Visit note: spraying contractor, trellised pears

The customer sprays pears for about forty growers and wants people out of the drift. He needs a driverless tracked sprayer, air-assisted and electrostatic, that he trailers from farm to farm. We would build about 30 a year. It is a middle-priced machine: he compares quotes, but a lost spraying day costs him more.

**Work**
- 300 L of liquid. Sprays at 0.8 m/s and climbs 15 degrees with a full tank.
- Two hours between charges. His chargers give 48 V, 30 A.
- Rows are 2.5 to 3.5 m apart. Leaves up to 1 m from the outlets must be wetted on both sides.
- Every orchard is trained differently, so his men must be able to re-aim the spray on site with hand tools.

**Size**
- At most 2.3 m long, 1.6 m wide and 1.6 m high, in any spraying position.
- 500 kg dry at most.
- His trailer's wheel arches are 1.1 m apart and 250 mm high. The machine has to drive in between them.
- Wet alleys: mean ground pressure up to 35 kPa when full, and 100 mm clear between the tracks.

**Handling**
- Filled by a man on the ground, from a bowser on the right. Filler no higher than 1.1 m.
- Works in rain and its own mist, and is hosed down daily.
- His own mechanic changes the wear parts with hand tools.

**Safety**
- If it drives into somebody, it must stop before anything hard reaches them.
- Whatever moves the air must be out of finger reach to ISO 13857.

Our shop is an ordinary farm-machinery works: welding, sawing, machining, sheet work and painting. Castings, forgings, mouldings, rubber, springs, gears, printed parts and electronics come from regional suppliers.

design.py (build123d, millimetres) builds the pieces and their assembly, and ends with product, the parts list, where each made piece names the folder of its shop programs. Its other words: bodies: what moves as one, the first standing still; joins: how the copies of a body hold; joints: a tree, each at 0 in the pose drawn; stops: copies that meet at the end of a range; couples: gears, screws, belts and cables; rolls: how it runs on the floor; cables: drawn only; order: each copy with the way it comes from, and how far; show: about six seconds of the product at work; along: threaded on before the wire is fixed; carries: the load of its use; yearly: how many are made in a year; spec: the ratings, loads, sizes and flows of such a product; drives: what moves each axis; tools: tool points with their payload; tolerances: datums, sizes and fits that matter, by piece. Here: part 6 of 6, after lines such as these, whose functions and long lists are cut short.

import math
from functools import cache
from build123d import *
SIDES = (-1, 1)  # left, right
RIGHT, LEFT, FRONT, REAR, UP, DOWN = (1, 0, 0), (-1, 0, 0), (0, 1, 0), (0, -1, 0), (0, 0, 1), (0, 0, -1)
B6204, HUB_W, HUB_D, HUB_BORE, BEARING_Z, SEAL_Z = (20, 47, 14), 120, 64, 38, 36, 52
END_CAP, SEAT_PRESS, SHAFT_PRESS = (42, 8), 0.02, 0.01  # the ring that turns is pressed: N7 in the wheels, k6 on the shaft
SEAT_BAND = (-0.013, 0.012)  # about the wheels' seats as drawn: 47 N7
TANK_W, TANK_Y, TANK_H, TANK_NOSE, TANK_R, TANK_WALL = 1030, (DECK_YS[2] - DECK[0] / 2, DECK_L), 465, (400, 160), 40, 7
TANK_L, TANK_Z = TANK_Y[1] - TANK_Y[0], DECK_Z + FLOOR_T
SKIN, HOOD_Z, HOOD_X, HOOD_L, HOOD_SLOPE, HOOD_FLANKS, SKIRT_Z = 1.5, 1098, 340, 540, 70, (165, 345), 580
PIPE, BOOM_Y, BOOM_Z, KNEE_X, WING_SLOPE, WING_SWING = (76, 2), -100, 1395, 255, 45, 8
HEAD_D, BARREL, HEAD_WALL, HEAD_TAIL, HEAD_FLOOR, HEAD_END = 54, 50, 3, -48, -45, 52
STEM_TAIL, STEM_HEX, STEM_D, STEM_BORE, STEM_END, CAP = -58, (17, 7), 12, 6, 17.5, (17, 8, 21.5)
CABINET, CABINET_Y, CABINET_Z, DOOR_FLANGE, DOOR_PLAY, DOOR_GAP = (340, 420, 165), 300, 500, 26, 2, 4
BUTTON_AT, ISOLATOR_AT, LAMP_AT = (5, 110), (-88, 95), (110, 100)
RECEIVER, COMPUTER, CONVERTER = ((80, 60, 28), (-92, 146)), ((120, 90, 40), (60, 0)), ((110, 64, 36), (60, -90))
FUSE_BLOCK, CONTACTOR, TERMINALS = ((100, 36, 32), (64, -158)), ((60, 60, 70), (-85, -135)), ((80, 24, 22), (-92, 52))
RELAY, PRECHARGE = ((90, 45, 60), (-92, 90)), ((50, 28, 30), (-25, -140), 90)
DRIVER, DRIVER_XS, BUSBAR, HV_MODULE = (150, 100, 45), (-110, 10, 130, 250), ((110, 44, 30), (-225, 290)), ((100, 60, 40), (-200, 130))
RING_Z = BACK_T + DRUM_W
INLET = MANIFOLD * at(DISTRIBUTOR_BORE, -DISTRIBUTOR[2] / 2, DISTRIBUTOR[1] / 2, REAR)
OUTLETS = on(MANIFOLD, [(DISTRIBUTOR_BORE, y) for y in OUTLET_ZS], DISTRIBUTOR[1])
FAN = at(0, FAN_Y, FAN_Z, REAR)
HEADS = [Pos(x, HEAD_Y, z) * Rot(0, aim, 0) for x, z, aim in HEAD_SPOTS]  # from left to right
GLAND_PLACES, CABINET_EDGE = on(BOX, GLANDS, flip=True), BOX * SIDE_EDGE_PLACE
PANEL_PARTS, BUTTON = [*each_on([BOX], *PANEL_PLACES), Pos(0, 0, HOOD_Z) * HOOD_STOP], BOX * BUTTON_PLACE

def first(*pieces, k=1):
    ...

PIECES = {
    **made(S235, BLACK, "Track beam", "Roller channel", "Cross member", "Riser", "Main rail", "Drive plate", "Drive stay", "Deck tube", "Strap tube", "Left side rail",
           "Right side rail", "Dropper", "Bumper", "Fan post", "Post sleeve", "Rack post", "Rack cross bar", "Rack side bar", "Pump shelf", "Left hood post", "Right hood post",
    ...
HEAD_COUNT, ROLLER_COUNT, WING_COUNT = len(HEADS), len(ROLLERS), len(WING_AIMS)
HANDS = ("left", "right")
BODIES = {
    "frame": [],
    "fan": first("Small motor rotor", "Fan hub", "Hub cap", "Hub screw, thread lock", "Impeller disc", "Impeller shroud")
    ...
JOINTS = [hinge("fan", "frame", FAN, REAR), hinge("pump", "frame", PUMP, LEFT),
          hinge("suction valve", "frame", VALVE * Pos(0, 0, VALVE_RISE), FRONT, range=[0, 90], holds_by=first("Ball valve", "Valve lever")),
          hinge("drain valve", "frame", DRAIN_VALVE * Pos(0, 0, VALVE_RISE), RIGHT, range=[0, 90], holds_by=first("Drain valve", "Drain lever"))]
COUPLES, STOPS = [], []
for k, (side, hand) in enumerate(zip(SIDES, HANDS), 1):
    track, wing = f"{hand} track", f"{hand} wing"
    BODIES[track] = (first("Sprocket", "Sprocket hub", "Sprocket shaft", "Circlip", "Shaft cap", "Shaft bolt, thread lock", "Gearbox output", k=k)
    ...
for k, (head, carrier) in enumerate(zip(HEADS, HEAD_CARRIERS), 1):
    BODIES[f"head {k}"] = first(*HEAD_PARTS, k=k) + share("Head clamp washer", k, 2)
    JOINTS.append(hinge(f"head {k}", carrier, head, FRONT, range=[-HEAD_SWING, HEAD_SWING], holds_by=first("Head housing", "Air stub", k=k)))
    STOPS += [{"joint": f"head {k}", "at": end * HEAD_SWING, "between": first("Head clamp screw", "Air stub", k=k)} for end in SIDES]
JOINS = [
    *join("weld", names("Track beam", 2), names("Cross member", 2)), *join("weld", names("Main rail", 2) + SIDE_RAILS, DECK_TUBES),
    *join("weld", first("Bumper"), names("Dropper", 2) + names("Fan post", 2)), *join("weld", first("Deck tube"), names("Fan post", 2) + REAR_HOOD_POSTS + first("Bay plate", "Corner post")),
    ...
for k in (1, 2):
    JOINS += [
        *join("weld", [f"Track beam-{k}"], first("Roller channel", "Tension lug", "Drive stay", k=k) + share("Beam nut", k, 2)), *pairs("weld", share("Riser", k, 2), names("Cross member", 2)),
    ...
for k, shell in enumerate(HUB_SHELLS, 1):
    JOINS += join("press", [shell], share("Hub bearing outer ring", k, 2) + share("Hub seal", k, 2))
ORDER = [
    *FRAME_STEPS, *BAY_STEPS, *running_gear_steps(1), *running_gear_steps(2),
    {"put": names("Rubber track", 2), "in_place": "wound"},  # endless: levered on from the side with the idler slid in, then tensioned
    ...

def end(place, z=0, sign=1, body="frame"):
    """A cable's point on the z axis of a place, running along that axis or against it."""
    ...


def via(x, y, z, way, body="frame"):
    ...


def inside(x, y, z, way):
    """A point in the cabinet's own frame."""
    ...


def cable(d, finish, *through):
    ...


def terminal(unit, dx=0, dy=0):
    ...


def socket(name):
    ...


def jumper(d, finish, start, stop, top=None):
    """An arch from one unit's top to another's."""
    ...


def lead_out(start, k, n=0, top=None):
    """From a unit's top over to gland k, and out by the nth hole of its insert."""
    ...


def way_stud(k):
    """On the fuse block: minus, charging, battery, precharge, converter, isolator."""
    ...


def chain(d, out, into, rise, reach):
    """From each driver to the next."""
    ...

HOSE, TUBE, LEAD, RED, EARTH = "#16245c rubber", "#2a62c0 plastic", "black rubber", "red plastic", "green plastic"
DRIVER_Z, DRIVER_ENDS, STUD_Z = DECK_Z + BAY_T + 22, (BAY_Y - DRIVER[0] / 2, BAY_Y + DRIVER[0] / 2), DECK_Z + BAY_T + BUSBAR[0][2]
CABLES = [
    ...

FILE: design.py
    cable(4, LEAD, inside(*terminal(RELAY, -36, -16), UP), inside(-118, 15, 135, REAR), end(CABINET_EDGE, -SKIN - 6)),
    cable(3, TUBE, inside(*terminal(RELAY, -20, 8), UP), end(PANEL_PARTS[4], -30)), jumper(3, TUBE, terminal(RELAY, 36, -16), terminal(COMPUTER, -40, 25), 108),
    cable(3, TUBE, inside(*terminal(RELAY, -16, -6), UP), end(PANEL_PARTS[5] * Pos(5, 0), -30)), cable(3, RED, inside(*terminal(TERMINALS, -16, 3), UP), end(PANEL_PARTS[5] * Pos(-2, 5), -30)),
    cable(4, LEAD, end(PANEL_PARTS[5] * Pos(-2, -5), -30, -1), inside(-104, 25, 108, (0.3, -1, -0.7)), *lead_out(terminal(RELAY), 4, 4)[2:], via(-368, 350, 511, (0.8, -1, 0.1)),
          via(-296, 220, 512, (1, -1, 0)), via(-185, 78, 478, RIGHT), via(DRIVER_XS[0] - 22, DRIVER_ENDS[0], DRIVER_Z + 9, FRONT)), chain(4, 42, -22, 9, 40)[0],
    cable(3, TUBE, inside(*terminal(RELAY, 36, -8), UP), inside(40, 30, 148, (1, -0.4, 0)), inside(CABINET[0] / 2 - 24, BUTTON_AT[0] - 3, BUTTON_AT[1], RIGHT)),
    jumper(3, TUBE, socket("run"), terminal(RELAY, 36, 8), 115), jumper(4, RED, socket("valve supply"), terminal(RELAY, 24, 8)),
    jumper(4, RED, terminal(TERMINALS, -16), terminal(RELAY, -8, 8), 100), jumper(3, RED, terminal(RELAY, 24, -8), terminal(PRECHARGE, 0, 16), 145),
    cable(3, TUBE, inside(*terminal(RELAY, 0, -8), UP), inside(-78, -10, 150, REAR), inside(-85, -105, 70, (0, -1, -0.8))),
    cable(3, RED, inside(*terminal(PRECHARGE, -6, 6), UP), inside(-55, -134, 64, LEFT)),
    jumper(4, RED, way_stud(3), terminal(PRECHARGE, 0, -18), 75), jumper(4, RED, terminal(PRECHARGE, 0, -6), terminal(CONTACTOR, -15, -4), 115),
    # In the cabinet
    jumper(5, RED, way_stud(4), terminal(CONVERTER, 30, -18)), jumper(5, RED, terminal(CONVERTER, -40, 18), terminal(TERMINALS, 32)),
    jumper(4, RED, terminal(TERMINALS, 16), terminal(COMPUTER, -20, 25), 75), jumper(4, RED, terminal(TERMINALS), socket("supply"), 62),
    jumper(3, RED, terminal(TERMINALS, -32), terminal(RECEIVER, -20, 10), 125),
    jumper(3, TUBE, terminal(RECEIVER, 25, 10), socket("receiver")), jumper(3, TUBE, terminal(COMPUTER, 10, -8), socket("computer")),
    cable(3, TUBE, inside(-75, -107, 66, (0, 1, 0.6)), inside(20, 60, 140, (0.6, 1, 0)), inside(LAMP_AT[0], CABINET[1] / 2 - 14, LAMP_AT[1], FRONT)),
    cable(3, TUBE, inside(*socket("button"), UP), inside(105, 25, 95, (0.5, -1, 0.4)), inside(CABINET[0] / 2 - 24, BUTTON_AT[0] + 3, BUTTON_AT[1], RIGHT)),
]

FLOWS = [
    {"of": "air", "bar": 0.02, "in": end(FAN * Pos(0, 60), RING_Z - 40)[1], "out": end(HEADS[5] * Pos(10, 0), HEAD_END - 4)[1], "bore": 8},
    {"of": "water", "bar": 5, "in": end(INLET, 24)[1], "out": end(OUTLETS[1], 20)[1], "bore": 6},
    {"of": "water", "bar": 5, "in": end(HEADS[5], STEM_TAIL + 2)[1], "out": end(HEADS[5], STEM_END + 6.5)[1], "bore": 0.8},
]

product = {
    "name": "Tracked orchard spraying robot",
    "yearly": 30,
    "pieces": PIECES,
    "bodies": BODIES,
    "joins": JOINS,
    "joints": JOINTS,
    "stops": STOPS,
    "couples": COUPLES,
    # It runs on its tracks, which the sprockets drive clear of the ground
    "rolls": {"along": FRONT, "wheels": [[f"{hand} track", f"Sprocket-{k}"] for k, hand in enumerate(HANDS, 1)]},
    "drives": [
        *[{"joint": f"{hand} track", "by": first("Travel motor stator", "Travel motor rotor", k=k), "rated": 173, "peak": 400, "speed": 450, "brake": True} for k, hand in enumerate(HANDS, 1)],
        {"joint": "fan", "by": first("Small motor stator", "Small motor rotor"), "rated": 2.4, "peak": 6, "speed": 18000},
        {"joint": "pump", "by": first("Small motor stator", "Small motor rotor", k=2), "rated": 2.4, "peak": 6, "speed": 8700},
    ],
    "tools": [{"on": "Tank-1", "at": (0, sum(TANK_Y) / 2, TANK_Z + TANK_H * 0.42), "payload_kg": 300}],
    "carries": [{"on": ["Tank floor-1"], "newtons": 3000}],
    "tolerances": {wheel: {"features": [{"at": ((B6204[1] - SEAT_PRESS) / 2, 0, s * (BEARING_Z + B6204[2] / 2)), "size": SEAT_BAND} for s in SIDES]} for wheel in ("Road roller", "Idler hub")},
    "cables": CABLES,
    "order": ORDER,
    "show": [
        {"move": {"left wing": WING_SWING, "right wing": WING_SWING, **{f"head {k}": math.copysign(12, 6 - k) for k in range(1, HEAD_COUNT + 1) if k != 6}}, "seconds": 1},
        {"move": {"fan": 720, "pump": 400}, "seconds": 1, "steady": True},
        {"move": {"roll": 2400, "fan": 3600, "pump": 2000}, "seconds": 3, "steady": True},
        {"move": {"left wing": 0, "right wing": 0, **{f"head {k}": 0 for k in range(1, HEAD_COUNT + 1)}, "fan": 4320, "pump": 2400}, "seconds": 1},
    ],
    "spec": {"grams": 450000, "volts": 48, "watts": 2200, "run_hours": 2, "use": "vehicle, outdoor, wet", "flows": FLOWS},
}
